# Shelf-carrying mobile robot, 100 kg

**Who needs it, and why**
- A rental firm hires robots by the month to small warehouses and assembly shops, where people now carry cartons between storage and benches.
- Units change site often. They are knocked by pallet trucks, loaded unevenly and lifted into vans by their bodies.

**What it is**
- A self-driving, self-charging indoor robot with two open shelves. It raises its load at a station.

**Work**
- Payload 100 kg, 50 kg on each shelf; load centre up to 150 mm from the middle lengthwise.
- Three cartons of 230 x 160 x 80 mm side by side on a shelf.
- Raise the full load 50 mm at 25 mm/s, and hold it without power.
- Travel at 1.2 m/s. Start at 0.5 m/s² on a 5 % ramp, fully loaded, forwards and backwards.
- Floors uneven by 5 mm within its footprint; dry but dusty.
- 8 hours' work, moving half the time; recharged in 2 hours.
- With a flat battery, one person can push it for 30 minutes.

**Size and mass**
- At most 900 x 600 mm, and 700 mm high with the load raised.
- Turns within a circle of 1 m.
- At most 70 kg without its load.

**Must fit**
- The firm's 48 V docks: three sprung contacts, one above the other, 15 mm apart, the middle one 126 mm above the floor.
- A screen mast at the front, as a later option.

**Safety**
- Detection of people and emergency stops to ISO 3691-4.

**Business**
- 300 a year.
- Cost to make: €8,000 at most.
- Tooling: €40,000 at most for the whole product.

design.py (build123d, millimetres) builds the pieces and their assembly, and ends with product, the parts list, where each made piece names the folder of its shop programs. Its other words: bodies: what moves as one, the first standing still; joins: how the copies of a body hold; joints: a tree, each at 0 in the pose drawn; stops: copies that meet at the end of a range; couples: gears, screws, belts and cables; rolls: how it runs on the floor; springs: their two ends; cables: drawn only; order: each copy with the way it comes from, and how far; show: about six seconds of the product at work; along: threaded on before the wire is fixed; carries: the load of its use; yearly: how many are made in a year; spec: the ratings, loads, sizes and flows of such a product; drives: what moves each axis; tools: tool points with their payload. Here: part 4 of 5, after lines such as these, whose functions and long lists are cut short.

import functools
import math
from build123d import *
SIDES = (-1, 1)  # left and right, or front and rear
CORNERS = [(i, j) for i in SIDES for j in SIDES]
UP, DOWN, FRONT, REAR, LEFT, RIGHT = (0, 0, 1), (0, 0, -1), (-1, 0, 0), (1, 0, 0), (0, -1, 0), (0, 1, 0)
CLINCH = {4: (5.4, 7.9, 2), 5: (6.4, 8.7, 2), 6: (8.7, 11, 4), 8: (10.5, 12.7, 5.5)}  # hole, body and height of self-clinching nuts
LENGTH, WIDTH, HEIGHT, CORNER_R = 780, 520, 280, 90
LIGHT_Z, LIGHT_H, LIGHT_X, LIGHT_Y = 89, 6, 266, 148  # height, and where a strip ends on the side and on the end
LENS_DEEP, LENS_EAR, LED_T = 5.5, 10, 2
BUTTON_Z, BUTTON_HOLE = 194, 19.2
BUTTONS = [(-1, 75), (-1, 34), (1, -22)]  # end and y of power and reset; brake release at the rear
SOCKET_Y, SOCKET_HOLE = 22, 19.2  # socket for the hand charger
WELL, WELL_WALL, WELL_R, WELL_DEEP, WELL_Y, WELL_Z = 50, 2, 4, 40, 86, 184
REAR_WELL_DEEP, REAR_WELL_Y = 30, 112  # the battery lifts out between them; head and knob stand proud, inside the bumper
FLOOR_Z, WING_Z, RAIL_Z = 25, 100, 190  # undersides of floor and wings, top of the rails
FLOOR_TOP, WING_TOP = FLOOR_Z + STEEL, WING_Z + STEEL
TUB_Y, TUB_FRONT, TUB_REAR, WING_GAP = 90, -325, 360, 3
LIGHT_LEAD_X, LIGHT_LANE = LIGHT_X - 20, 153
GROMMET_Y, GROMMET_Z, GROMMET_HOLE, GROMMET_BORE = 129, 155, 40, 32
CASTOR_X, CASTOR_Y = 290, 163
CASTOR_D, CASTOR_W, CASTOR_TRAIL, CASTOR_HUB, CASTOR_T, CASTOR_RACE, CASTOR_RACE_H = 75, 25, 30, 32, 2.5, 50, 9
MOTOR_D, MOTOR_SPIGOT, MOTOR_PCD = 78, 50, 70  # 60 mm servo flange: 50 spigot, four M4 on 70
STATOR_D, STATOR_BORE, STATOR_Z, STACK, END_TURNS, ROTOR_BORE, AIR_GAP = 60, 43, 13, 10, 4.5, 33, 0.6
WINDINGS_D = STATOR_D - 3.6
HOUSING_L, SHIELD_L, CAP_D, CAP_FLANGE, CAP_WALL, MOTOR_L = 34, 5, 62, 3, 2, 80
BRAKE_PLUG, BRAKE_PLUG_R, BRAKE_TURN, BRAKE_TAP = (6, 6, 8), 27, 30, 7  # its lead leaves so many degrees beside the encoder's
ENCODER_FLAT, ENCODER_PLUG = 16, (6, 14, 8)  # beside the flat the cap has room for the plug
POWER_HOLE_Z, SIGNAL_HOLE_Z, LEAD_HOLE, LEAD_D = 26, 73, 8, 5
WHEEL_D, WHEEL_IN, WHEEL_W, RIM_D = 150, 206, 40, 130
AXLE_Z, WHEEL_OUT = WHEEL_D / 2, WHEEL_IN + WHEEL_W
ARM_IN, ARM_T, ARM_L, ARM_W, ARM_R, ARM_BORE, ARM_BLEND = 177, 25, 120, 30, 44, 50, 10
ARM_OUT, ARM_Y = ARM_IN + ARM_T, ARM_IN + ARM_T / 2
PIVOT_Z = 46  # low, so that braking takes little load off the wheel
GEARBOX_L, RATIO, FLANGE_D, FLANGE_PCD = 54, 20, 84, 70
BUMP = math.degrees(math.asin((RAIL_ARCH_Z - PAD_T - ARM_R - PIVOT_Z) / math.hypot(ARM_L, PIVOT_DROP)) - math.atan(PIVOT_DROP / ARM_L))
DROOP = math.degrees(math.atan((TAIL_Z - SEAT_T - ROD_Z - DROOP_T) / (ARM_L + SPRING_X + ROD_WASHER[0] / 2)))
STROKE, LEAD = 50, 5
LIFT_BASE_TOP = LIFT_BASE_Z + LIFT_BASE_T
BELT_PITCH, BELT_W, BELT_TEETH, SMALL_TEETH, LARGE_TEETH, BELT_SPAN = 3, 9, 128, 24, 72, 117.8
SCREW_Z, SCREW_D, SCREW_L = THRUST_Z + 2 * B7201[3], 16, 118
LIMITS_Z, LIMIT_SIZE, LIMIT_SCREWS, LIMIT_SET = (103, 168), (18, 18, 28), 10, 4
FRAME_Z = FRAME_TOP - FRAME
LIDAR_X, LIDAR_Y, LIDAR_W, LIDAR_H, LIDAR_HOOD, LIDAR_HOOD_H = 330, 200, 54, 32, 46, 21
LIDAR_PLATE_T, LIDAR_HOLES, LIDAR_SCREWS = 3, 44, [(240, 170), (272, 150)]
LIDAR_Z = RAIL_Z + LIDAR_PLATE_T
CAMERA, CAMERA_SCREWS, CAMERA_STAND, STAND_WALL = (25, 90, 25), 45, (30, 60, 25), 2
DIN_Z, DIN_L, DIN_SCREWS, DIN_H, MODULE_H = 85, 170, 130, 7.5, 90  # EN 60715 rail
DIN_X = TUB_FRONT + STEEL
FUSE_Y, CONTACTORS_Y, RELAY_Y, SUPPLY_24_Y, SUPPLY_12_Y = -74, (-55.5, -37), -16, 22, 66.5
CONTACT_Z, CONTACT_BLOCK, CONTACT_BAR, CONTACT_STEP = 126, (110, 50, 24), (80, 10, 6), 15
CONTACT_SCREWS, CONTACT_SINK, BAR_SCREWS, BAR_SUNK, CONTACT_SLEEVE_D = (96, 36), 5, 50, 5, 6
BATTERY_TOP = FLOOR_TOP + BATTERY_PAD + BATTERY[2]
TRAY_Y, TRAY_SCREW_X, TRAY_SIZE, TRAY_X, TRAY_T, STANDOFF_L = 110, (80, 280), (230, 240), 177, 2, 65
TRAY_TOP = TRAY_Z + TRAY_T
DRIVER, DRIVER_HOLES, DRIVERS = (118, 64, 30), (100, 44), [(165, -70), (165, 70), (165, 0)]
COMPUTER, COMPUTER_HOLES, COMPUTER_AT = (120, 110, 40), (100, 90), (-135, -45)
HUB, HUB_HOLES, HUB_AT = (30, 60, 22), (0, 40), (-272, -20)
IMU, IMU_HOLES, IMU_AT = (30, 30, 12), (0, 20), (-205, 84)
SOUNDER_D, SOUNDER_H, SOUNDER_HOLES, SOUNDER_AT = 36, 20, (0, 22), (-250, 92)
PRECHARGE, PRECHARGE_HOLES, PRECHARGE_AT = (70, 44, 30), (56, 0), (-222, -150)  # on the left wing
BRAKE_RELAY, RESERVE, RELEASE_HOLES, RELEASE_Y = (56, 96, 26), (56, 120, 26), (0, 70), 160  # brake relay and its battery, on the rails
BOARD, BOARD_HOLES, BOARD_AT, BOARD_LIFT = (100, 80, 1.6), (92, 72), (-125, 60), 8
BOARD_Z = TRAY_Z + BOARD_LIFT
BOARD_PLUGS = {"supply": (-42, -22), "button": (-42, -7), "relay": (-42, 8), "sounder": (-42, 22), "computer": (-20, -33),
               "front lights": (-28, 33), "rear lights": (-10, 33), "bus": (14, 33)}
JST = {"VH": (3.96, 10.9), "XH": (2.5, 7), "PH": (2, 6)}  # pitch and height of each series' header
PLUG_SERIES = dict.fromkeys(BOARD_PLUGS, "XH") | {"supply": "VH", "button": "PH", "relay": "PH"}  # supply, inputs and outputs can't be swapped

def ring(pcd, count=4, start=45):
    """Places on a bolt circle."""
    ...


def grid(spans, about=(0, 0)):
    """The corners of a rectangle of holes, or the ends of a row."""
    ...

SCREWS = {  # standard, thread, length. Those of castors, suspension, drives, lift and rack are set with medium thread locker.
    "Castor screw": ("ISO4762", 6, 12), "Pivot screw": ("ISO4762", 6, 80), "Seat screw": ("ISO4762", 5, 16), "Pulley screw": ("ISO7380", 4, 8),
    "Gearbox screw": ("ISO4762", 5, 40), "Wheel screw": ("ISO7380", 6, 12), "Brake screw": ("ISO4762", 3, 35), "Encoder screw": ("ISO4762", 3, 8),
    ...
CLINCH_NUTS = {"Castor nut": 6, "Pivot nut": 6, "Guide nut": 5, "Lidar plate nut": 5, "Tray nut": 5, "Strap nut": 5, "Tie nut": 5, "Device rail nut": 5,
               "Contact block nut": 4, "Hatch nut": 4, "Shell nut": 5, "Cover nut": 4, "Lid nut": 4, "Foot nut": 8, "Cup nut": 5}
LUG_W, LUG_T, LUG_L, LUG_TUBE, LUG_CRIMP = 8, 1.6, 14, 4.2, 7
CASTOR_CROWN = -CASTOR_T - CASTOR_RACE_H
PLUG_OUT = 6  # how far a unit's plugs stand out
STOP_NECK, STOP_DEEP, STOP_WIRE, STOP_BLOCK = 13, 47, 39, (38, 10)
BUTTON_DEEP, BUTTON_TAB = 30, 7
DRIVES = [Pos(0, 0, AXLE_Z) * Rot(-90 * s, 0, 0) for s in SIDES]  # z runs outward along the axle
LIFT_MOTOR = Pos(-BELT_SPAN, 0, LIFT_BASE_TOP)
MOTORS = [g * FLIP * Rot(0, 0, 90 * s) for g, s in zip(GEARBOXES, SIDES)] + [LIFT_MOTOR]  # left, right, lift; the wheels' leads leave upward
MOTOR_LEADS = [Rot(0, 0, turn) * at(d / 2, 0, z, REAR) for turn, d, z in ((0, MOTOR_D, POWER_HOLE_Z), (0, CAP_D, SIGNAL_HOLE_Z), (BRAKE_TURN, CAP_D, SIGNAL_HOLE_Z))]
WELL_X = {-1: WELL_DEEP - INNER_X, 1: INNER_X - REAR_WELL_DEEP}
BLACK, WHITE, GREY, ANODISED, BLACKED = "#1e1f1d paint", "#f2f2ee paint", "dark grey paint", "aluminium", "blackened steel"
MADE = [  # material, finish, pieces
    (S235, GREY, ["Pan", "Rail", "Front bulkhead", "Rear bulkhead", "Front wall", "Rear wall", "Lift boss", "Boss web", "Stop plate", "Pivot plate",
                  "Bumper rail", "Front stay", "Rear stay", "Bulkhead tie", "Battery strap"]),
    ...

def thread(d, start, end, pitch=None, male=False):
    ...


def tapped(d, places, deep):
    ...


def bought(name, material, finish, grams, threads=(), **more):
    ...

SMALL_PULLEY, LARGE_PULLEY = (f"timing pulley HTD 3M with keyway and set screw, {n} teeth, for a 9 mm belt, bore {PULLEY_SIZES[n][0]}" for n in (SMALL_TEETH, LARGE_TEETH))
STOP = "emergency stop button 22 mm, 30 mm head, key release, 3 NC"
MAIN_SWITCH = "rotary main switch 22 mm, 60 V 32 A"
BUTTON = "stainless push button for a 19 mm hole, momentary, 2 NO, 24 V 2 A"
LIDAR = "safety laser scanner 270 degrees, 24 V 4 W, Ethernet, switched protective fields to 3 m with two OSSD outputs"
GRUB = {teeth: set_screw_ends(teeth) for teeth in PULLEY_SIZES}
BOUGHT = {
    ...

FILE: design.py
    "Small pulley set screw": bought(SMALL_PULLEY, "steel 45H", BLACKED, 0.4, [thread(4, *GRUB[SMALL_TEETH], male=True)]),
    "Large pulley": bought(LARGE_PULLEY, "aluminium 6061", ANODISED, 138, [thread(5, *GRUB[LARGE_TEETH])]),
    "Large pulley set screw": bought(LARGE_PULLEY, "steel 45H", BLACKED, 1.3, [thread(5, *GRUB[LARGE_TEETH], male=True)]),
    "Pulley washer": bought("large or penny washer ISO7093 M4, 12 x 1, zinc steel", "zinc steel", "zinc steel", 0.8),
    "Belt": bought(f"timing belt round-tooth 3 mm, 9 wide, endless, {BELT_TEETH * BELT_PITCH} long, {BELT_TEETH} teeth", "rubber", "black rubber", 7, flexible=True),
    "Guide bush": bought("flanged composite bush 20 x 23 x 21.5, flange 30", "mild steel strip with sintered bronze and PTFE lining", "tin-plated steel", 19.6),
    "Lift motor washer": {"bought": "ISO7089 M4"},
    **dict.fromkeys(("Shell screw", "Strap screw", "Cup screw"), bought("hex flange bolt M5 x 10, class 8.8, zinc plated, DIN 6921", "steel, class 8.8", "zinc steel", 4.2,
                                                                        [thread(5, (0, 0, 0), (0, 0, -10), male=True)])),
    "Lead sleeve": bought("rubber cable sleeve for an 8 hole, cable 5", "rubber", "black rubber", 0.3),
    "Cable tie": bought("cable tie 3.6 x 200, nylon, 180 N", "pa66", "white plastic", 0.9, flexible=True),
    "Ring terminal": bought("bare ring terminal 2.5 mm2, M4", "copper, tinned", "tin", 1.2),
    "Contact sleeve": bought("brass spacer 6 x 4.2 x 19", "brass", "brass", 2.4),
    "Limit switch": bought("inductive proximity switch 18 x 18, flush, senses all metals to 5 mm, 24 V, PNP", "pbt", "yellow plastic", 15, tapped(3, grid((LIMIT_SCREWS, 0)), 8)),
    "Foot nut": bought("self-clinching nut M8 for a 10.5 hole, steel", "zinc steel", "zinc steel", 3.6, [thread(8, (0, 0, -0.9), (0, 0, CLINCH[8][2]))]),
    "Post plug": bought("tube plug with a 3 mm head, for tube 25 x 25 x 1.5", "polyethylene", "black plastic", 3.7),
    "Grommet": bought("rubber grommet for a 40 hole, bore 32", "rubber", "black rubber", 3),
    "Tray standoff": bought("hexagon standoff M5 x 65, male and female", "zinc steel", "zinc steel", 27,
                            [thread(5, (0, 0, 0), (0, 0, -7), male=True), thread(5, (0, 0, STANDOFF_L), (0, 0, STANDOFF_L - 12))]),
    "Board standoff": {"bought": f"STANDOFF M3x{BOARD_LIFT}"},
    "Collision strip": bought("safety edge 16 x 10, self-adhesive, 24 V, trips at 50 N", "rubber", "#2a2b28 rubber", 170),
    "LED strip": bought("LED strip, red, 12 V 2 W, self-adhesive", "silicone", "white plastic", 6),
    "Stop button body": bought(STOP, "pa6", "grey plastic", 14, [thread(22, (0, 0, -STOP_NECK), (0, 0, 0), 1.5, True)]),
    "Stop button head": bought(STOP, "pa6", "#d81e2a plastic", 9), "Stop button contacts": bought(STOP, "pa6", "grey plastic", 39),
    "Stop button nut": bought(STOP, "pa6", "grey plastic", 4, [thread(22, (0, 0, -8), (0, 0, -2), 1.5)]),
    "Main switch body": bought(MAIN_SWITCH, "pa6", "black plastic", 14, [thread(22, (0, 0, -STOP_NECK), (0, 0, 0), 1.5, True)]),
    "Main switch knob": bought(MAIN_SWITCH, "pa6", "black plastic", 9), "Main switch contacts": bought(MAIN_SWITCH, "pa6", "grey plastic", 45),
    "Main switch nut": bought(MAIN_SWITCH, "pa6", "grey plastic", 4, [thread(22, (0, 0, -8), (0, 0, -2), 1.5)]),
    "Push button body": bought(BUTTON, "stainless steel 304", "#6a6c6a plastic", 22, [thread(19, (0, 0, 0), (0, 0, -16), 1, True)]),
    "Push button cap": bought(BUTTON, "stainless steel 304", "stainless steel", 3.6),
    "Release button body": bought(BUTTON, "stainless steel 304", "#6a6c6a plastic", 22, [thread(19, (0, 0, 0), (0, 0, -16), 1, True)]),
    "Release button cap": bought(BUTTON, "stainless steel 304", "stainless steel", 3.6),
    "Charge socket": bought("circular panel socket 19 mm, touch-proof, 2 poles 60 V 20 A and a pilot", "nickel brass", "nickel", 24, [thread(19, (0, 0, 0), (0, 0, -16), 1, True)]),
    "Panel nut": bought("panel nut M19 x 1", "nickel brass", "nickel", 4.2, [thread(19, (0, 0, 0), (0, 0, 3), 1)]),
    "Antenna": bought("puck antenna 2.4 and 5 GHz, self-adhesive", "abs", "black plastic", 22),
    "Lidar base": bought(LIDAR, "aluminium", "#b9b9c2 paint", 130, tapped(3, ring(LIDAR_HOLES * math.sqrt(2), 4, 0), 7)),
    "Lidar hood": bought(LIDAR, "pc", "black plastic", 30),
    "Depth camera": bought("depth camera 90 x 25 x 25, USB 5 V", "aluminium", ANODISED, 72, tapped(3, grid((CAMERA_SCREWS, 0)), 5)),
    "Device rail": bought("top-hat rail 35 x 7.5, EN 60715, 170 long", "zinc steel", "zinc steel", 58),
    "Fuse holder": bought("rail fuse holder with 30 A fuse and minus link, 60 V", "pa6", "white plastic", 70),
    "Contactor": bought("rail contactor, 2 poles, 60 V 32 A, with a mirror contact, coil 24 V", "pa6", "grey plastic", 130),
    "Safety relay": bought("configurable safety relay, 24 V, two channels, inputs for stop buttons, safety edges, scanners and speed, four safe outputs 3 A with delays",
                           "pa6", "yellow plastic", 190),
    "Precharge module": bought("precharge module 60 V: two-pole relay, coil 24 V, and a 22 ohm 25 W resistor", "aluminium", ANODISED, 110, tapped(4, grid(PRECHARGE_HOLES), 8)),
    "Brake relay": bought("relay module, four changeover contacts 6 A with suppressors, coil 24 V 1 W", "pa6", "grey plastic", 110, tapped(4, grid(RELEASE_HOLES), 8)),
    "Release battery": bought("lithium iron phosphate backup battery 24 V 0.6 Ah with charger, protection board, 2 A fuse and thermistor", "abs", "blue plastic", 230,
                              tapped(4, grid(RELEASE_HOLES), 8)),
    "Converter 24 V": bought("rail DC converter 48 V to 24 V 60 W, fused", "pa6", "dark grey plastic", 216),
    "Converter 12 V": bought("rail DC converter 48 V to 12 V 36 W, fused", "pa6", "dark grey plastic", 120),
    "Battery": bought("lithium iron phosphate battery 48 V 20 Ah with protection board, 40 A fuse, thermistor, wake input and two switched charge ports with pilot",
                      "steel", "blue paint", 9000),
    "Servo driver": bought("servo driver 48 V 10 A, 30 A peak, CAN, STO, brake output with its own supply terminal", "aluminium", "black paint", 260, tapped(4, grid(DRIVER_HOLES), 8)),
    "Computer": bought("fanless navigation computer 12 V 15 W with Wi-Fi and RS-232", "aluminium", "grey paint", 650, tapped(4, grid(COMPUTER_HOLES), 8)),
    "Ethernet switch": bought("Ethernet switch 24 V, 3 ports, power over Ethernet", "steel", "blue paint", 70, tapped(3, grid(HUB_HOLES), 8)),
    "Inertial sensor": bought("inertial sensor, 6 axes, USB 5 V", "aluminium", "orange paint", 20, tapped(3, grid(IMU_HOLES), 8)),
    "Sounder": bought("sounder 12 V 1 W", "abs", "black plastic", 20, tapped(3, grid(SOUNDER_HOLES), 8)),
    "Long carton": bought("carton 226 x 158 x 76", "card", "#cfa472 paint", 70, prop=True),
    "Square carton": bought("carton 184 x 184 x 80", "card", "#cfa472 paint", 70, prop=True),
}
PIECES = {name: {"folder": name.lower().replace(" ", "_"), "material": material, "finish": finish} for material, finish, names in MADE for name in names}
PIECES |= BOUGHT | {name: {"bought": f"{standard} M{d}x{length}"} for name, (standard, d, length) in SCREWS.items()}
PIECES |= {name: {"bought": f"CLINCH M{d}"} for name, d in CLINCH_NUTS.items() if name not in BOUGHT}
PIECES["Cover screw"]["finish"] = "stainless steel"
for name in ("Mast screw", "Cross screw", "Lid screw"):
    PIECES[name]["finish"] = BLACKED


def of(k, *names, each=1):
    """The copies that belong to the k-th of several like groups."""
    return [f"{name}-{each * (k - 1) + n + 1}" for name in names for n in range(each)]


def every(count, *names):
    return of(1, *names, each=count)


def one(*names):
    return of(1, *names)


def joined(copies, hosts, how):
    """Each copy to its host; the copies are shared evenly among the hosts."""
    return [[copy, hosts[n * len(hosts) // len(copies)], how] for n, copy in enumerate(copies)]


# ---------------------------------------------------------------- what moves as one, and what holds it together

HANDS = {1: "left", 2: "right"}
CASTOR_NAMES = dict(enumerate(("front left", "front right", "rear left", "rear right"), 1))


def motor_rotor(k):
    return of(k, "Motor shaft", "Rotor magnets", "Shaft key", "Brake key", "Brake disc", "Encoder magnet") + of(k, "Motor bearing inner", each=2)


def motor_stator(k):
    return (of(k, "Motor housing", "Stator stack", "Stator windings", "Hall board", "Wave washer", "End shield", "Brake body", "Brake armature", "Encoder", "Motor cap")
            + of(k, "Motor bearing outer", "Encoder screw", each=2) + of(k, "Brake screw", "Lead sleeve", each=3) + of(k, "Motor screw", each=4))


BODIES = {"chassis": one("Pan")}
for k, hand in HANDS.items():
    BODIES[f"{hand} arm"] = (of(k, "Swing arm", "Spring seat", "Gearbox housing", "Hub carrier", "Axle seal", "Wheel bearing outer", "Hub bearing outer")
                             + of(k, "Pivot bush", "Seat screw", each=2) + of(k, "Gearbox screw", "Drive motor bolt", each=4) + motor_stator(k))
    BODIES[f"{hand} wheel"] = (of(k, "Axle", "Axle circlip", "Axle key", "Gearbox output", "Wheel bearing inner", "Hub bearing inner", "Wheel rim", "Tyre", "Wheel cover")
                               + of(k, "Wheel screw", each=5))
    BODIES[f"{hand} rotor"] = motor_rotor(k) + of(k, "Gearbox input")
for k, corner in CASTOR_NAMES.items():
    BODIES[f"{corner} fork"], BODIES[f"{corner} castor wheel"] = of(k, "Castor fork"), of(k, "Castor wheel")
BODIES["deck"] = (one("Frame beam", "Frame end", "Deck plate", "Deck rim", "Deck rib", "Mast base", "Push tube", "Ball nut", "Lower shelf", "Upper shelf", "Shelf plate", "Shelf pocket")
                  + every(2, "Frame side", "Mast arm", "Push tube screw", "End rail", "Square carton") + every(3, "Long carton")
                  + every(4, "Ball nut screw", "Column", "Column socket", "Stop washer", "Column foot screw", "Column top screw", "Foot nut", "Rack foot",
                          "Foot screw", "Mast screw", "Rack post", "Cross screw", "Post plug", "Shelf rib", "Stringer"))
BODIES["lift screw"] = (one("Ball screw", "Bearing collar", "Bearing nut", "Large pulley", "Large pulley set screw", "Pulley key", "Pulley washer", "Pulley screw")
                        + every(2, "Thrust bearing inner"))
BODIES["lift rotor"] = motor_rotor(3) + one("Small pulley", "Small pulley set screw")

PAN, RAILS, SHELL, POSTS_ALL = one("Pan"), every(2, "Rail"), one("Shell"), every(4, "Rack post")
BULKHEADS, LEDGES = one("Front bulkhead", "Rear bulkhead"), every(2, "Side ledge", "End ledge")
STAYS, WELL_TUBES = one("Front stay", "Rear stay"), one("Switch well") + every(2, "Rear well")
LEDGE_NUTS = [every(10, "Cover nut")[a:b] for a, b in ((0, 3), (3, 6), (6, 8), (8, 10))]
MODULES = one("Fuse holder", "Safety relay", "Converter 24 V", "Converter 12 V") + every(2, "Contactor")
JOINS = [  # welds: MIG stitches in steel, TIG in aluminium and on the rack
    *joined(RAILS + BULKHEADS + one("Front wall", "Rear wall") + every(4, "Lift boss"), PAN, "weld"),
    *[[bulkhead, rail, "weld"] for bulkhead in BULKHEADS for rail in RAILS],
    *joined(every(16, "Castor nut") + every(8, "Cup nut", "Tray nut") + every(2, "Strap nut") + every(4, "Pivot nut", "Hatch nut"), PAN, "press"),
    *joined(every(2, "Pivot plate"), PAN, "weld"), *joined(one("Rear bulkhead") + of(2, "Lift boss", each=2), one("Boss web"), "weld"),
    *joined(every(2, "Pivot plate"), RAILS, "weld"), *joined(every(2, "Stop plate"), RAILS, "weld"), *joined(every(8, "Cable tie"), RAILS, "tie"),
    *[[plate, bulkhead, "weld"] for plate in every(2, "Stop plate") for bulkhead in BULKHEADS],
    *joined(every(2, "Bumper rail"), PAN, "weld"), *joined(STAYS, every(2, "Bumper rail"), "weld"), *joined(STAYS, one("Front wall", "Rear wall"), "weld"),
    *joined(every(16, "Guide nut"), 2 * RAILS, "press"), *joined(every(4, "Lidar plate nut"), RAILS, "press"),
    *joined(every(2, "Device rail nut"), one("Front wall"), "press"), *joined(every(4, "Contact block nut"), one("Rear wall"), "press"),
    *joined(every(4, "Tie nut"), one("Front bulkhead"), "press"), *joined(every(4, "Grommet"), BULKHEADS, "snap"),
    *joined(every(3, "Stator stack"), every(3, "Motor housing"), "glue"),
    *joined(every(3, "Rotor magnets"), every(3, "Motor shaft"), "glue"), *joined(every(3, "Encoder magnet"), every(3, "Motor shaft"), "glue"),
    *joined(every(6, "Motor bearing inner"), every(3, "Motor shaft"), "press"), *joined(every(3, "Brake key"), every(3, "Motor shaft"), "press"),
    *joined(every(3, "Shaft key"), every(3, "Motor shaft"), "press"), ["Pulley key-1", "Ball screw-1", "press"],
    *joined(every(4, "Pivot bush"), every(2, "Swing arm"), "press"), *joined(every(2, "Pivot circlip"), every(2, "Pivot pin"), "snap"),
    *joined(every(2, "Wheel bearing outer"), every(2, "Hub carrier"), "press"), *joined(every(2, "Axle seal"), every(2, "Hub carrier"), "press"),
    *joined(every(2, "Wheel bearing inner"), every(2, "Axle"), "press"), *joined(every(2, "Axle circlip"), every(2, "Axle"), "snap"),
    *joined(every(2, "Hub bearing inner"), every(2, "Axle"), "press"), *joined(every(2, "Axle key"), every(2, "Axle"), "press"),
    *joined(every(2, "Tyre"), every(2, "Wheel rim"), "overmould"), *joined(every(2, "Wheel cover"), every(2, "Wheel rim"), "snap"),
    *joined(every(2, "Bump pad"), every(2, "Stop plate"), "glue"), *joined(every(2, "Droop ring"), every(2, "Rod washer"), "glue"),
    *joined(every(8, "Guide bush"), every(4, "Guide housing"), "press"),
    *[[boot, host, "glue"] for k in (1, 2, 3) for boot, host in zip(of(k, "Lead sleeve", each=3), of(k, "Motor housing", "Motor cap", "Motor cap"))],
    *[[cross, side, "weld"] for cross in one("Frame beam", "Frame end") for side in every(2, "Frame side")], *joined(every(2, "Mast arm"), one("Frame end"), "weld"),
    *joined(every(4, "Foot nut"), 2 * every(2, "Frame side"), "press"), *joined(one("Deck rim", "Deck rib"), one("Deck plate"), "weld"),
    *[[shelf, post, "weld"] for shelf in one("Lower shelf", "Upper shelf") for post in POSTS_ALL], *joined(POSTS_ALL, every(2, "End rail"), "weld"),
    *[[stringer, post, "weld"] for n, stringer in enumerate(every(4, "Stringer")) for post in POSTS_ALL[n % 2::2]],
    *[[rib, stringer, "weld"] for k in (1, 2) for rib in of(k, "Shelf rib", each=2) for stringer in of(k, "Stringer", each=2)],
    *joined(every(4, "Shelf rib"), one("Lower shelf", "Upper shelf"), "weld"), *joined(one("Shelf plate", "Shelf pocket"), one("Upper shelf"), "weld"),
    *joined(every(4, "Post plug"), POSTS_ALL, "press"),
    *joined(every(3, "Long carton"), one("Lower shelf"), "rests"), *joined(every(2, "Square carton"), one("Upper shelf"), "rests"),
    *joined(every(2, "Arch liner") + LEDGES + every(8, "Shell tab") + WELL_TUBES, SHELL, "weld"),
    *joined(every(3, "Well floor"), WELL_TUBES, "weld"), *joined(every(8, "Shell nut"), every(8, "Shell tab"), "press"),
    *[[nut, strip, "press"] for strip, nuts in zip(LEDGES, LEDGE_NUTS) for nut in nuts],
    *joined(every(4, "Light lens") + one("Window collar") + every(2, "Collision strip"), SHELL, "glue"), *joined(every(4, "LED strip"), every(4, "Light lens"), "glue"),
    *joined(every(8, "Lid nut"), one("Slot cover"), "press"), *joined(every(2, "Antenna"), one("Front lid"), "glue"), *joined(MODULES, one("Device rail"), "snap"),
    ["Front buffer-1", "Rear bulkhead-1", "glue"], ["Rear buffer-1", "Rear wall-1", "glue"], ["Camera window-1", "Window collar-1", "glue"],
    ["Battery pad-1", "Pan-1", "glue"], ["Strap pad-1", "Battery strap-1", "glue"], *joined(every(4, "Board standoff"), one("Front tray"), "press"),
]

JOINTS = [
    {"name": "lift", "type": "slide", "on": "chassis", "moves": "deck", "at": (0, 0, FRAME_Z), "axis": UP, "range": [0, STROKE]},
    {"name": "lift screw", "type": "hinge", "on": "chassis", "moves": "lift screw", "at": (0, 0, SCREW_Z), "axis": UP},
    {"name": "lift rotor", "type": "hinge", "on": "chassis", "moves": "lift rotor", "at": (-BELT_SPAN, 0, LIFT_BASE_TOP), "axis": UP},
]
STOPS = [{"joint": "lift", "at": 0, "between": ["Column socket-1", "Guide bush-2"]}, {"joint": "lift", "at": STROKE, "between": ["Stop washer-1", "Guide bush-1"]}]
COUPLES = [
    {"follows": "lift screw", "drive": "lift", "ratio": -360 / LEAD, "between": ["Ball screw-1", "Ball nut-1"], "unit": True},
    {"follows": "lift rotor", "drive": "lift screw", "between": ["Small pulley-1", "Large pulley-1"], "belt": "Belt-1"},
]
# Lift: 0.5 N m (1.4 peak) x 72/24 x 0.95 on a 5 mm lead at 0.9; the load asks 0.28 N m of the 1 N m brake.
# Suspension: the chassis stands on its four castors, 580 x 326 apart. Each spring presses with 118 N, which with the drive's own weight puts about 240 N
# on its wheel (4 N/mm; 11 up, 9 down). At a friction of 0.6 the two wheels pull 374 N forward, and brake or reverse with 234 N.
# The drivers limit reverse travel to 0.5 m/s, so that by the sums a skidding stop doesn't tip the laden robot; to be tested.
# Pushed by hand with the brakes released, it has no such limit.
DRIVE_LIST = [{"joint": "lift", "by": of(3, "Stator stack", "Rotor magnets"), "rated": 1610, "peak": 4500, "speed": 25, "brake": True}]
for (k, hand), s in zip(HANDS.items(), SIDES):
    arm, wheel, rotor, suspension = (f"{hand} {part}" for part in ("arm", "wheel", "rotor", "suspension"))
    JOINTS += [
        {"name": suspension, "type": "hinge", "on": "chassis", "moves": arm, "at": (-ARM_L, s * ARM_Y, PIVOT_Z), "axis": RIGHT, "range": [-round(BUMP, 1), round(DROOP, 1)]},
        {"name": wheel, "type": "hinge", "on": arm, "moves": wheel, "at": (0, s * (WHEEL_IN + WHEEL_W / 2), AXLE_Z), "axis": LEFT},
        {"name": rotor, "type": "hinge", "on": arm, "moves": rotor, "at": (0, s * (ARM_IN - GEARBOX_L - STATOR_Z), AXLE_Z), "axis": LEFT},
    ]
    STOPS += [{"joint": suspension, "at": -round(BUMP, 1), "between": of(k, "Swing arm", "Bump pad")},
              {"joint": suspension, "at": round(DROOP, 1), "between": of(k, "Spring seat", "Droop ring")}]
    COUPLES.append({"follows": rotor, "drive": wheel, "ratio": RATIO, "between": of(k, "Gearbox input", "Gearbox output"), "unit": True})
    DRIVE_LIST.append({"joint": wheel, "by": of(k, "Stator stack", "Rotor magnets"), "rated": 9, "peak": 25, "speed": 917, "brake": True})
for corner, (i, j) in zip(CASTOR_NAMES.values(), CORNERS):
    fork, wheel = f"{corner} fork", f"{corner} castor wheel"
    JOINTS += [{"name": f"{corner} swivel", "type": "hinge", "on": "chassis", "moves": fork, "at": (i * CASTOR_X, j * CASTOR_Y, WING_Z + CASTOR_CROWN), "axis": UP},
               {"name": wheel, "type": "hinge", "on": fork, "moves": wheel, "at": (i * CASTOR_X + CASTOR_TRAIL, j * CASTOR_Y, CASTOR_D / 2), "axis": LEFT}]


# ---------------------------------------------------------------- order of assembly


def put(copies, way=None, travel=60):
    copies = [copies] if isinstance(copies, str) else copies
    return {"put": copies, "from": tuple(way), "travel": travel} if way else {"put": copies}

def lead_in(copies, *moves):
    return {**put(copies), "path": moves}


def group(name, *steps):
    return {"group": name, "steps": list(steps)}


def motor_steps(k):
    back, side = MOTORS[k - 1].z_axis.direction, MOTORS[k - 1].x_axis.direction
    front_bearing, rear_bearing = (of(2 * k - n, "Motor bearing inner", "Motor bearing outer") for n in (1, 0))
    return [
        group(f"rotor {k}", put(of(k, "Motor shaft")), put(of(k, "Rotor magnets"), back, 70), put(front_bearing, -back), put(rear_bearing, back),
              put(of(k, "Shaft key", "Brake key"), side, 10), put(of(k, "Encoder magnet"), back, 10)),
        group(f"motor {k}", put(of(k, "Motor housing")), put(of(k, "Stator stack", "Stator windings", "Hall board"), back), put(f"@rotor {k}", back, 80),
              put(of(k, "Wave washer"), back), put(of(k, "End shield"), back), put(of(k, "Brake disc", "Brake armature", "Brake body"), back),
              put(of(k, "Brake screw", each=3), back), put(of(k, "Encoder"), back), put(of(k, "Encoder screw", each=2), back),
              put(of(k, "Motor cap"), back),  # the leads are threaded through it and plugged in first, and drawn back as it closes
              put(of(k, "Motor screw", each=4), back),
              *[put(boot, (MOTORS[k - 1] * hole).z_axis.direction, 10) for boot, hole in zip(of(k, "Lead sleeve", each=3), MOTOR_LEADS)]),
    ]


def castor_steps(k):
    return [put(of(k, "Castor plate", "Castor fork", "Castor wheel"), DOWN), put(of(k, "Castor screw", each=4), DOWN, 20)]


def drive_steps(k):
    out = DRIVES[k - 1].z_axis.direction
    inner, outer = 2 * k - 1, 2 * k
    return [
        *motor_steps(k),
        group(f"hub {k}", put(of(k, "Hub carrier")), put(of(k, "Wheel bearing inner", "Wheel bearing outer"), out), put(of(k, "Axle seal"), out),
              put(of(k, "Axle"), out, 80),  # against a tube under the bearing's inner ring
              put(of(k, "Hub bearing inner", "Hub bearing outer"), -out), put(of(k, "Axle circlip"), -out), put(of(k, "Axle key"), REAR)),
        group(f"wheel {k}", put(of(k, "Wheel rim")), put(of(k, "Tyre"), out)),
        group(f"drive {k}", put(of(k, "Swing arm")), put(of(inner, "Pivot bush"), -out), put(of(outer, "Pivot bush"), out), put(f"@hub {k}", out),
              put(of(k, "Gearbox housing", "Gearbox input", "Gearbox output"), -out), put(of(k, "Gearbox screw", each=4), -out, 100), put(f"@motor {k}", -out),
              put(of(k, "Drive motor bolt", each=4), -out, 100), put(of(inner, "Pivot block"), -out), put(of(outer, "Pivot block"), out), put(of(k, "Pivot pin"), out, 70),
              put(of(k, "Pivot circlip"), -out), put(f"@wheel {k}", out), put(of(k, "Wheel screw", each=5), out), put(of(k, "Wheel cover"), out)),
        lead_in(f"@drive {k}", (0, 0, -10), tuple(37 * out), (0, 0, -140)), put(of(k, "Pivot screw", each=4), DOWN, 90),
        put(of(k, "Spring rod"), DOWN, 170), put(of(2 * k - 1, "Rod screw"), UP), put(of(k, "Suspension spring"), DOWN, 170),
        put(of(k, "Spring seat"), DOWN), put(of(k, "Seat screw", each=2), DOWN),  # a clamp holds the seat up against the spring
        group(f"droop stop {k}", put(of(k, "Rod washer")), put(of(k, "Droop ring"), UP)), put(f"@droop stop {k}", DOWN), put(of(2 * k, "Rod screw"), DOWN),
    ]


def switch_steps(name, k, knob, end):
    return [put(of(k, f"{name} body", f"{name} {knob}"), (end, 0, 0)), put(of(k, f"{name} nut"), (-end, 0, 0), 20), put(of(k, f"{name} contacts"), (-end, 0, 0), 20)]


# For service: belt and pulleys through the hatch underneath; wheels through their arches; with rack and deck off, trays and battery through the lids.
ORDER = [
    put(PAN), put(every(16, "Castor nut") + every(8, "Cup nut") + every(4, "Pivot nut", "Hatch nut") + every(2, "Pivot plate"), UP, 20),
    put(every(8, "Tray nut") + every(2, "Strap nut"), DOWN, 90),
    group("front wall", put(one("Front wall")), put(every(2, "Device rail nut"), FRONT)),
    group("rear wall", put(one("Rear wall")), put(every(4, "Contact block nut"), FRONT)),
    *[group(f"rail {k}", put(rail), put(of(k, "Guide nut", each=4) + of(k + 2, "Guide nut", each=4) + of(k, "Lidar plate nut", each=2), DOWN, 100),
            put(of(k, "Stop plate"), DOWN)) for k, rail in enumerate(RAILS, 1)],
    group("front bulkhead", put(one("Front bulkhead")), put(every(4, "Tie nut"), REAR)), put(every(4, "Lift boss") + one("Rear bulkhead"), UP, 100), put(one("Boss web"), UP),
    *[put(f"@{name}", UP, 100) for name in ("front bulkhead", "front wall", "rear wall", "rail 1", "rail 2")], put(every(2, "Bumper rail"), DOWN), put(STAYS, DOWN),
    put(every(4, "Grommet"), FRONT, 20), put(every(2, "Bump pad"), DOWN),
    put(one("Precharge module"), RIGHT, 100), put(one("Brake relay", "Release battery"), UP), put(every(6, "Module screw"), DOWN, 20),
    *[step for k in CASTOR_NAMES for step in castor_steps(k)],
    *motor_steps(3),
    group("thrust bearings", put(one("Thrust cap")), *[put(of(k, "Thrust bearing inner", "Thrust bearing outer"), DOWN) for k in (2, 1)]),
    group("ball screw", put(one("Ball screw", "Ball nut")), put(one("Push tube"), UP, 110), put(every(4, "Ball nut screw"), DOWN), put("@thrust bearings", DOWN, 70),
          put(one("Bearing collar"), DOWN), put(one("Bearing nut"), DOWN)),  # tightened in the open, against a 13 spanner on the screw's flats
    group("lift", put(one("Lift base")), put("@ball screw", UP), put(every(4, "Thrust cap screw"), DOWN), put("@motor 3", UP),
          put(every(4, "Lift motor washer"), DOWN), put(every(4, "Lift motor bolt"), DOWN, 100), put(one("Small pulley", "Small pulley set screw"), DOWN),
          put(one("Pulley key"), REAR, 10), put(one("Large pulley", "Large pulley set screw"), DOWN), put(one("Pulley washer"), DOWN), put(one("Pulley screw"), DOWN),
          {"put": one("Belt"), "in_place": "wound"}),  # the endless belt goes on together with the small pulley
    put("@lift", UP, 200), put(every(4, "Lift base screw"), UP, 200), put(one("Bulkhead tie"), UP), put(every(4, "Tie screw"), FRONT, 20),
    put(every(2, "Limit switch"), LEFT, 30), put(every(4, "Limit switch screw"), REAR, 20),
    put(one("Belt hatch"), DOWN, 20), put(every(4, "Hatch screw"), DOWN, 20),
    *drive_steps(1), *drive_steps(2),
    *[group(f"guide {k}", put(of(k, "Guide housing")), put(of(2 * k - 1, "Guide bush"), DOWN), put(of(2 * k, "Guide bush"), UP)) for k in range(1, 5)],
    *[put(f"@guide {k}", UP, 110) for k in range(1, 5)], put(every(16, "Guide screw"), UP),
    put(every(4, "Column"), UP, 170), put(every(4, "Stop washer"), DOWN), put(every(4, "Column foot screw"), DOWN), put(every(4, "Column cup"), DOWN, 90), put(every(8, "Cup screw"), DOWN, 90),
    put(one("Device rail"), REAR, 20), put(every(2, "Device rail screw"), REAR, 20), put(one("Camera stand"), FRONT), put(one("Depth camera"), FRONT),
    put(every(2, "Camera screw"), REAR, 45), put(MODULES, REAR, 20),
    group("contacts", put(one("Contact block")), put(every(3, "Contact bar"), REAR), put(every(3, "Contact sleeve"), FRONT), put(every(3, "Ring terminal"), FRONT),
          put(every(6, "Contact screw"), FRONT)),
    put("@contacts", REAR), put(every(4, "Contact block screw"), REAR),
    put(one("Battery pad"), UP, 200), put(one("Front buffer"), REAR), put(one("Rear buffer"), FRONT), put(every(8, "Tray standoff"), UP, 100),
    group("front tray", put(one("Front tray")), put(every(4, "Board standoff"), DOWN), put(one("Computer", "Ethernet switch", "Inertial sensor", "Sounder", "Control board"), UP),
          put(every(4, "Computer screw") + every(6, "Small unit screw"), DOWN), put(every(4, "Board screw"), UP)),
    put("@front tray", UP), put(of(1, "Tray screw", each=4), UP),
    *[group(f"lidar {k}", put(of(k, "Lidar plate")), put(of(k, "Lidar base", "Lidar hood"), UP), put(of(k, "Lidar screw", each=4), DOWN)) for k in (1, 2)],
    put("@lidar 1", UP), put("@lidar 2", UP), put(every(4, "Lidar plate screw"), UP), {"put": every(8, "Cable tie"), "in_place": "tied"},
    *[group(f"tab {k}", put(of(k, "Shell tab")), put(of(k, "Shell nut"), UP, 20)) for k in range(1, 9)],
    *[group(f"ledge {k}", put(strip), put(nuts, DOWN, 20)) for k, (strip, nuts) in enumerate(zip(LEDGES, LEDGE_NUTS), 1)],
    *[group(f"light {k}", put(of(k, "Light lens")), put(of(k, "LED strip"), (-i, -j, 0))) for k, (i, j) in enumerate(CORNERS, 1)],
    group("shell", put(SHELL), put(every(2, "Arch liner"), DOWN, 130), *[put(f"@tab {k}", DOWN) for k in range(1, 9)], put(WELL_TUBES, UP),
          put(of(1, "Well floor"), REAR), put(of(2, "Well floor") + of(3, "Well floor"), FRONT), *[put(f"@ledge {k}", UP) for k in range(1, 5)],
          *[lead_in(f"@light {k}", (-3 * i, -3 * j, 0), (0, 0, -60)) for k, (i, j) in enumerate(CORNERS, 1)], put(one("Window collar"), REAR), put(one("Camera window"), REAR),
          *switch_steps("Stop button", 1, "head", -1), *switch_steps("Stop button", 2, "head", 1), *switch_steps("Main switch", 1, "knob", 1)),
    put("@shell", UP, 200), put(every(8, "Shell screw"), DOWN),
    *[put(of(k, "Push button body", "Push button cap"), FRONT) for k in (1, 2)], put(one("Release button body", "Release button cap"), REAR), put(one("Charge socket"), REAR),
    lead_in("Panel nut-1", (38, 0, 0), (0, 0, 60)), lead_in("Panel nut-2", (38, 0, 0), (0, 45, 0), (0, 0, 60)), lead_in(of(2, "Panel nut", each=2), (-38, 0, 0), (0, 0, 60)),
    put(of(1, "Collision strip"), FRONT, 320), put(of(2, "Collision strip"), REAR, 320),
    group("slot cover", put(one("Slot cover")), put(every(8, "Lid nut"), DOWN, 20)), put("@slot cover", UP), put(every(10, "Cover screw"), UP),
    put(one("Battery"), UP, 220), group("strap", put(one("Battery strap")), put(one("Strap pad"), DOWN)), put("@strap", UP, 140), put(every(2, "Strap screw"), UP, 140),
    group("rear tray", put(one("Rear tray")), put(every(3, "Servo driver"), UP), put(every(12, "Driver screw"), DOWN)),
    put("@rear tray", UP, 80), put(of(2, "Tray screw", each=4), UP, 80),
    put(one("Front lid", "Rear lid"), UP), put(every(8, "Lid screw"), UP), put(every(2, "Antenna") + every(4, "Column socket"), UP),
    group("lift frame", put(one("Frame side")), put(one("Frame beam", "Frame end"), RIGHT), put(of(2, "Frame side"), RIGHT), put(every(2, "Mast arm"), FRONT), put(every(4, "Foot nut"), DOWN)),
    put("@lift frame", UP), put(every(4, "Column top screw") + every(2, "Push tube screw"), UP), put(one("Mast base"), UP), put(every(4, "Mast screw"), UP),
    group("deck", put(one("Deck rim")), put(one("Deck plate"), UP), put(one("Deck rib"), DOWN)), put("@deck", UP), put(every(4, "Rack foot"), UP), put(every(4, "Foot screw"), UP),
    group("lower shelf", put(one("Lower shelf")), put(of(1, "Stringer", each=2), DOWN), put(of(1, "Shelf rib", each=2), DOWN)),
    group("upper shelf", put(one("Upper shelf")), put(of(2, "Stringer", each=2), DOWN), put(of(2, "Shelf rib", each=2) + one("Shelf pocket"), DOWN), put(one("Shelf plate"), UP)),
    group("rack", put("@lower shelf"), put(POSTS_ALL[::2], LEFT), put("@upper shelf", RIGHT), put(every(2, "End rail"), RIGHT), put(POSTS_ALL[1::2], RIGHT)),
    put("@rack", UP), put(every(4, "Cross screw")[::2], RIGHT, 20), put(every(4, "Cross screw")[1::2], LEFT, 20),
    put(every(4, "Post plug"), UP),  # once the feet have found their places, and have been tightened down through the posts
    put(every(3, "Long carton"), LEFT, 280), put(every(2, "Square carton"), UP, 100),
]


# ---------------------------------------------------------------- cables


def lead(d, finish, *corners):
    """A cable on the chassis: straight runs from corner to corner, with bends of a little over three diameters."""
    points = [Vector(c) for c in corners]
    ways = [(b - a).normalized() for a, b in zip(points, points[1:])]
    through = [(points[0], ways[0])]
    for corner, before, after in zip(points[1:], ways, ways[1:]):
        back = 3.2 * d * math.tan(math.radians(before.get_angle(after)) / 2)
        through += [(corner - before * back, before), (corner + after * back, after)]
    through.append((points[-1], ways[-1]))
    return {"d": d, "finish": f"{finish} rubber", "through": [["chassis", [round(v, 2) for v in p], [round(v, 3) for v in way]] for p, way in through]}


def loop(d, start, end, way):
    """The corners of a short loop between two terminals that face the same way."""
    out = Vector(way) * (4 * d + 2)
    return start, Vector(start) + out, Vector(end) + out, end


def jumper(d, finish, start, end, way):
    return lead(d, finish, *loop(d, start, end, way))


def pair(d, *corners):
    """A red and a black core side by side."""
    cores = []
    for colour, k in (("red", 0.7 * d), ("black", -0.7 * d)):
        shift = Vector(k, k, k)
        points = [Vector(c) + shift for c in corners]
        for end, before in ((0, 1), (-1, -2)):  # both cores end on the terminals' face
            way = (Vector(corners[end]) - Vector(corners[before])).normalized()
            points[end] -= way * shift.dot(way)
        cores.append(lead(d, colour, *points))
    return cores


def motor_lead(finish, arm, y, radius, plug_y):
    """Leaves a wheel motor upward, and bows forward so that the arm can swing."""
    cable = lead(LEAD_D, finish, (-4, y, 200), (30, y, 200), (70, plug_y, PLUG_Z), (DRIVER_FRONT, plug_y, PLUG_Z))
    cable["through"][:0] = [[arm, [0, y, AXLE_Z + radius], UP], [arm, [0, y, AXLE_Z + MOTOR_D / 2 + 6], UP], [arm, [-26, y, 172], UP]]
    return cable


def brake_lead(k, *corners):
    """Leaves a wheel's brake aslant, rises with the arm to the first corner, and bows over to the brake relay."""
    arm, hole = f"{HANDS[k]} arm", MOTORS[k - 1] * MOTOR_LEADS[2]
    out = hole.z_axis.direction
    cable = lead(LEAD_D, "white", *corners[1:])
    cable["through"][:0] = [[arm, [round(v, 2) for v in hole.position + out * by], [round(v, 3) for v in out]] for by in (BRAKE_PLUG_R - CAP_D / 2, 10)] + [[arm, corners[0], UP]]
    return cable


def from_lift_brake(r):
    """So far from the motor's axis, on the line along which the lift brake's lead leaves."""
    return (LIFT_MOTOR * MOTOR_LEADS[2] * Pos(0, 0, r - CAP_D / 2)).position


def to_board(name):
    """The last two corners of a cable that comes down into one of the board's plugs."""
    x, y = (a + b for a, b in zip(BOARD_AT, BOARD_PLUGS[name]))
    return (x, y, OVER_BOARD), (x, y, BOARD_Z + BOARD[2] + JST[PLUG_SERIES[name]][1])


def off_board(name, z):
    """From a plug on the board's right edge, over the tray's edge and down to a lane."""
    over, plug = to_board(name)
    return plug, over, (over[0], INNER_LANE, OVER_BOARD), (over[0], INNER_LANE, z)


def to_light(end):
    """From its lane, through the rail's window to the strip in a right-hand corner."""
    x, y = end * LIGHT_LEAD_X, WIDTH / 2 - LENS_DEEP - LED_T / 2
    return (x, INNER_LANE, LIGHT_LANE), (x, y, LIGHT_LANE), (x, y, LIGHT_Z), (end * (LIGHT_X - LENS_EAR), y, LIGHT_Z)


def across_lights(end):
    """From the top of the right-hand strip, over the wings, to the left-hand one."""
    half = [(STRIP_X, LIGHT_Y - 6, LIGHT_Z + LIGHT_H / 2), (STRIP_X, LIGHT_Y - 6, WING_TOP + 4), (351, LIGHT_Y - 6, WING_TOP + 4)]
    return [(end * x, y, z) for x, y, z in half] + [(end * x, -y, z) for x, y, z in half[::-1]]


def to_lidar(end):
    return (end * 280, end * OUTER_LANE, HIGH_LANE), (end * LIDAR_X, end * LIDAR_Y, HIGH_LANE), (end * LIDAR_X, end * LIDAR_Y, LIDAR_Z)


def to_ossd(end):
    """The scanner's safety plug lies beside its Ethernet plug."""
    x, y = end * (LIDAR_X + 4), end * (LIDAR_Y - 4)
    return (x, y, HIGH_LANE), (x, y, LIDAR_Z)


INNER_LANE, MIDDLE_LANE, OUTER_LANE, LOW_LANE, HIGH_LANE, TOP_LANE = 124, 130, 136, 146, 160, 165  # y and z of the ways through the grommets
PLUG_Z, UPPER_PLUG_Z, OVER_BOARD = TRAY_TOP + 9, TRAY_TOP + 20, 200
DRIVER_FRONT, DRIVER_REAR = (DRIVERS[0][0] + i * (DRIVER[0] / 2 + PLUG_OUT) for i in SIDES)
COMPUTER_PORTS, HUB_PORTS = COMPUTER_AT[0] - COMPUTER[0] / 2 - PLUG_OUT, HUB_AT[0] + HUB[0] / 2 + PLUG_OUT
MODULE_TOP, MODULE_FRONT, BATTERY_PLUG = DIN_Z + MODULE_H / 2, DIN_X + DIN_H + 65.5, BATTERY_TOP + PLUG_OUT
STOP_X, STOP_IN = WELL_X[-1] + STOP_WIRE, WELL_Y - STOP_BLOCK[0] / 2  # terminals of the front stop button, and of the two switches at the rear
SWITCH_X, SWITCH_IN, SWITCH_OUT = WELL_X[1] - STOP_WIRE, REAR_WELL_Y - STOP_BLOCK[0] / 2, REAR_WELL_Y + STOP_BLOCK[0] / 2
BUTTON_X, SECOND_POLE, PLUG_R = LENGTH / 2 - BUTTON_DEEP - BUTTON_TAB, 4.75, ENCODER_FLAT + ENCODER_PLUG[0]
POWER = 3.7
LUG_X, LUG_Y, STRIP_X = TUB_REAR - LUG_TUBE / 2, BAR_SCREWS / 2 - LUG_L, LENGTH / 2 - LENS_DEEP - LED_T / 2
FIRST, SECOND = CONTACTORS_Y
POLE_Z, TOP_POLE, LOW_POLE = WELL_Z + STOP_BLOCK[1] / 2, WELL_Z + STOP_BLOCK[1], WELL_Z - STOP_BLOCK[1]  # of the main switch; outer blocks of a stop button
RELEASE_PLUG, OVER_LOOPS = RELEASE_Y - RESERVE[0] / 2 - PLUG_OUT, 207  # y of the plugs of brake relay and release battery; z of their cables
PRECHARGE_PLUG, RELEASE_BUTTON_Y = PRECHARGE_AT[1] + PRECHARGE[0] / 2 + PLUG_OUT, BUTTONS[2][1]

# Rails
#   48 V, 30 A   battery (its own protection board and 40 A fuse), main switch, 30 A fuse; from there to both converters, and through two
#                contactors in series to the three servo drivers. 15 A of charge come from the contact bars or from the socket, each on a port
#                of its own, which the battery keeps dead until that charger's coded pilot answers (on the middle bar, or the third contact).
#                The precharge module bridges both contactors for 0.5 s before they close: 22 ohm fill the drivers' 3 mF with 2.5 A at most (66 ms, 4.4 J).
#   24 V, 2.5 A  converter: safety relay, coils of contactors and precharge, drivers' logic, limit switches, Ethernet switch, scanners and the
#                release battery's charger (2 W); and only through the safety relay's contacts the three brakes (9 W each): 57 W.
#   24 V, 0.8 A  release battery, for the two wheel brakes alone: 45 minutes of pushing, with the main battery flat or switched off.
#   12 V, 3 A    converter: control board, and through it the computer, four light strips and the sounder: 28 W.
# Each motor (5 A, 14 A peak) has its own driver: phases and Hall sensors in the orange cable, the encoder in the grey one, the brake in the white one.
# Both limit switches go to the lift's driver. Drivers and battery hang on the board's CAN bus; the board reaches the computer by RS-232.
# The power button wakes the battery by one pole; by the other it tells the board, which shuts the computer down and then the battery.
# Scanners reach the computer through the Ethernet switch; camera and inertial sensor by USB; two antennas by coaxial leads.
# Both stop buttons (two poles each), both safety edges, both scanners' OSSD pairs and the reset button go to the safety relay. A stop button or an
# edge drops the contactors, takes the drivers' STO inputs away and cuts the brakes' supply, so that the springs close them whatever any program does.
# A scanner leaves the contactors closed: the drivers ramp down at 1 m/s2 while the relay watches the speeds, and then it takes STO and brakes' supply.
# The yellow cable to the drivers carries that supply, STO and the call to stop, and brings back the speeds by which the relay picks the scanners' field:
# 1.2 m ahead at 1.2 m/s (the ramp takes 0.72 m, and 0.2 m pass before it starts), and 0.2 m all round the slot while the deck moves.
# What lies under the scanners' plane is seen by the depth camera, for which the computer stops the drivers, and at last felt by the safety edges.
# The brake release works only while it is held. One of its contacts asks the safety relay for a ramped stop, after which the contactors drop.
# The other lies in the brown loop: release battery, third pole of the rear stop button, release button, third pole of the front stop button,
# both contactors' mirror contacts, brake relay. So the drives are dead before it acts, and either stop button closes the brakes again.
# That relay changes both leads of each wheel brake over from its driver to the loop; nothing is fed back, and the lift's brake is not on it.
# Power runs along the left wing, signals along the right. Leads end on the plug blocks of their units; the mating plugs are left out
CABLES = [
    # 48 V: 4 mm2 cores
    lead(POWER, "red", (SWITCH_X, -44, BATTERY_PLUG), (SWITCH_X, -44, POLE_Z), (SWITCH_X, -SWITCH_IN, POLE_Z)),
    lead(POWER, "red", (SWITCH_X, -SWITCH_OUT, POLE_Z), (SWITCH_X, -148, POLE_Z), (SWITCH_X, -148, LOW_LANE), (285, -INNER_LANE, LOW_LANE),
         (255, -INNER_LANE, GROMMET_Z), (-260, -INNER_LANE, GROMMET_Z), (-260, FUSE_Y, GROMMET_Z), (-260, FUSE_Y, MODULE_TOP)),
    lead(POWER, "black", (304, -32, BATTERY_PLUG), (304, -32, 208), (304, -OUTER_LANE, 208), (304, -OUTER_LANE, GROMMET_Z), (-304, -OUTER_LANE, GROMMET_Z),
         (-304, FUSE_Y, GROMMET_Z), (-304, FUSE_Y, MODULE_TOP)),
    *[core for a, b in ((FUSE_Y, FIRST), (FIRST, SECOND)) for core in pair(POWER, *loop(POWER, (MODULE_FRONT, a, 50), (MODULE_FRONT, b, 120), REAR))],
    *pair(POWER, (MODULE_FRONT, SECOND, 50), (-224, SECOND, 50), (-224, SECOND, LOW_LANE), (-224, -GROMMET_Y, LOW_LANE), (222, -GROMMET_Y, LOW_LANE),
          (258, -146, LOW_LANE), (258, -146, 180), (258, -92, 180), (DRIVER_REAR, -92, 180)),
    *[core for j in SIDES for core in pair(POWER, *loop(POWER, (DRIVER_REAR, j * 55, PLUG_Z), (DRIVER_REAR, j * 15, PLUG_Z), REAR))],
    *[core for a, b in ((FUSE_Y, 5), (35, SUPPLY_12_Y)) for core in pair(POWER, *loop(POWER, (-280, a, MODULE_TOP), (-280, b, MODULE_TOP), UP))],
    # precharge, 0.75 mm2: from the fuse, and to the drivers' side of the second contactor
    *pair(2, (MODULE_FRONT, FUSE_Y, 112), (-224, FUSE_Y, 112), (-224, PRECHARGE_PLUG, 112)),
    *pair(2, (MODULE_FRONT, SECOND, 66), (-241, SECOND, 66), (-241, -82, 66), (-241, -82, 120), (-236, -98, 120), (-236, PRECHARGE_PLUG, 120)),
    # charging, 2.5 mm2: minus, plus and pilot of the bars, and of the socket
    *[lead(3, colour, (LUG_X, -j * LUG_Y, z), (LUG_X, 0, z), (347, j * 10, z), (347, j * 36, z), (347, j * 36, 176), (324, j * 36, 176), (324, j * 36, BATTERY_PLUG))
      for colour, j, z in (("black", -1, CONTACT_Z - CONTACT_STEP), ("red", 1, CONTACT_Z + CONTACT_STEP))],
    lead(1.6, "grey", (LUG_X, -LUG_Y, CONTACT_Z), (LUG_X, 0, CONTACT_Z), (346, 0, CONTACT_Z), (346, -10, 150), (346, -10, 172), (330, -10, 172), (330, -10, BATTERY_PLUG)),
    *pair(3, (LENGTH / 2 - 20, SOCKET_Y, BUTTON_Z), (308, SOCKET_Y, BUTTON_Z), (308, SOCKET_Y, BATTERY_PLUG)),
    lead(1.6, "grey", (LENGTH / 2 - 20, SOCKET_Y, BUTTON_Z - 6), (316, SOCKET_Y, BUTTON_Z - 6), (316, SOCKET_Y, BATTERY_PLUG)),
    # motors
    *[motor_lead("orange", f"{hand} arm", s * (ARM_IN - GEARBOX_L - POWER_HOLE_Z), WINDINGS_D / 2, s * 88) for hand, s in zip(HANDS.values(), SIDES)],
    *[motor_lead("grey", f"{hand} arm", s * (ARM_IN - GEARBOX_L - SIGNAL_HOLE_Z), PLUG_R, s * 56) for hand, s in zip(HANDS.values(), SIDES)],
    lead(LEAD_D, "orange", (WINDINGS_D / 2 - BELT_SPAN, 0, LIFT_BASE_TOP + POWER_HOLE_Z), (-48, 0, LIFT_BASE_TOP + POWER_HOLE_Z), (-48, -34, 140), (-48, -34, PLUG_Z), (45, -34, PLUG_Z),
         (80, -22, PLUG_Z), (DRIVER_FRONT, -22, PLUG_Z)),
    lead(LEAD_D, "grey", (PLUG_R - BELT_SPAN, 0, LIFT_BASE_TOP + SIGNAL_HOLE_Z), (-70, 0, LIFT_BASE_TOP + SIGNAL_HOLE_Z), (-44, 34, 104), (-44, 34, PLUG_Z), (45, 34, PLUG_Z),
         (80, 22, PLUG_Z), (DRIVER_FRONT, 22, PLUG_Z)),
    # brakes: the lift's straight to its driver, the wheels' through the brake relay
    lead(LEAD_D, "white", from_lift_brake(BRAKE_PLUG_R), from_lift_brake(47), (-65, 40, 117), (-33, 22, 117), (-33, 22, 200), (60, 22, 200), (80, 15, PLUG_Z), (DRIVER_FRONT, 15, PLUG_Z)),
    brake_lead(1, (12, -64, 170), (12, -88, OVER_LOOPS), (12, -RELEASE_PLUG, OVER_LOOPS)),
    brake_lead(2, (-36, 66, 170), (-32, 42, OVER_LOOPS), (-32, -RELEASE_PLUG, OVER_LOOPS)),
    *[lead(3, "white", (DRIVER_FRONT, y, UPPER_PLUG_Z), (88, y, UPPER_PLUG_Z), (62, y, OVER_LOOPS), (x, y, OVER_LOOPS), (x, -RELEASE_PLUG, OVER_LOOPS)) for x, y in ((38, -94), (28, 80))],
    # brake release: the loop, its return, and the battery's charge from the right driver's 24 V terminals
    lead(2.5, "brown", (52, RELEASE_PLUG, OVER_LOOPS), (52, 114, OVER_LOOPS), (80, 114, OVER_LOOPS), (110, 134, OVER_LOOPS), (280, 134, OVER_LOOPS), (300, 146, TOP_POLE),
         (SWITCH_X, 146, TOP_POLE), (SWITCH_X, SWITCH_OUT, TOP_POLE)),
    lead(2.5, "brown", (SWITCH_X, SWITCH_IN, TOP_POLE), (SWITCH_X, 76, TOP_POLE), (SWITCH_X, 50, OVER_LOOPS), (SWITCH_X, RELEASE_BUTTON_Y + SECOND_POLE, OVER_LOOPS),
         (340, RELEASE_BUTTON_Y + SECOND_POLE, BUTTON_Z), (BUTTON_X, RELEASE_BUTTON_Y + SECOND_POLE, BUTTON_Z)),
    lead(2.5, "brown", (BUTTON_X, RELEASE_BUTTON_Y, BUTTON_Z), (284, RELEASE_BUTTON_Y, BUTTON_Z), (284, -MIDDLE_LANE + 6, BUTTON_Z), (284, -MIDDLE_LANE + 6, 167), (250, -MIDDLE_LANE, 167),
         (-280, -MIDDLE_LANE, 167), (STOP_X, -124, LOW_POLE), (STOP_X, -STOP_IN - STOP_BLOCK[0], LOW_POLE)),
    lead(2.5, "brown", (STOP_X, -STOP_IN, LOW_POLE), (STOP_X, FIRST, LOW_POLE), (STOP_X, FIRST, MODULE_TOP)),
    jumper(2.5, "brown", (-268, FIRST, MODULE_TOP), (-268, SECOND, MODULE_TOP), UP),
    lead(2.5, "brown", (-297, -43, MODULE_TOP), (-297, -43, OVER_LOOPS), (-297, -114, OVER_LOOPS), (-40, -114, OVER_LOOPS), (-40, -RELEASE_PLUG, OVER_LOOPS)),
    lead(2.5, "black", (-23, RELEASE_PLUG, OVER_LOOPS), (-23, -RELEASE_PLUG, OVER_LOOPS)),
    lead(3, "blue", (DRIVER_FRONT, 94, UPPER_PLUG_Z), (88, 94, UPPER_PLUG_Z), (62, 94, OVER_LOOPS), (40, 94, OVER_LOOPS), (40, RELEASE_PLUG, OVER_LOOPS)),
    # the lift's limit switches
    *[lead(3, "grey", (44, j * LIMIT_SIZE[0] / 2, z), (44, j * 22, z), (44, j * 22, UPPER_PLUG_Z + 2), (80, j * 8, UPPER_PLUG_Z), (DRIVER_FRONT, j * 8, UPPER_PLUG_Z))
      for j, z in zip(SIDES, LIMITS_Z)],
    # 24 V and the CAN bus, which share the jumpers from driver to driver
    jumper(3, "blue", (-268, 5, MODULE_TOP), (-268, RELAY_Y, MODULE_TOP), UP),
    lead(3, "blue", (-306, 22, MODULE_TOP), (-306, 22, PLUG_Z), (-238, 22, PLUG_Z), (-238, 2, PLUG_Z), (HUB_PORTS, 2, PLUG_Z)),
    lead(4, "blue", (-266, 30, MODULE_TOP), (-266, 30, LOW_LANE), (-266, INNER_LANE, LOW_LANE), (266, INNER_LANE, LOW_LANE), (266, INNER_LANE, PLUG_Z),
         (266, 76, PLUG_Z), (DRIVER_REAR, 76, PLUG_Z)),
    lead(4, "violet", *off_board("bus", HIGH_LANE), (250, INNER_LANE, HIGH_LANE), (250, INNER_LANE, UPPER_PLUG_Z), (250, 92, UPPER_PLUG_Z), (DRIVER_REAR, 92, UPPER_PLUG_Z)),
    *[jumper(4, "violet", (DRIVER_REAR, j * 48, UPPER_PLUG_Z), (DRIVER_REAR, j * 20, UPPER_PLUG_Z), REAR) for j in SIDES],
    lead(4, "violet", (DRIVER_REAR, -62, UPPER_PLUG_Z), (265, -62, UPPER_PLUG_Z), (265, 0, UPPER_PLUG_Z), (306, 0, UPPER_PLUG_Z), (306, 0, BATTERY_PLUG)),
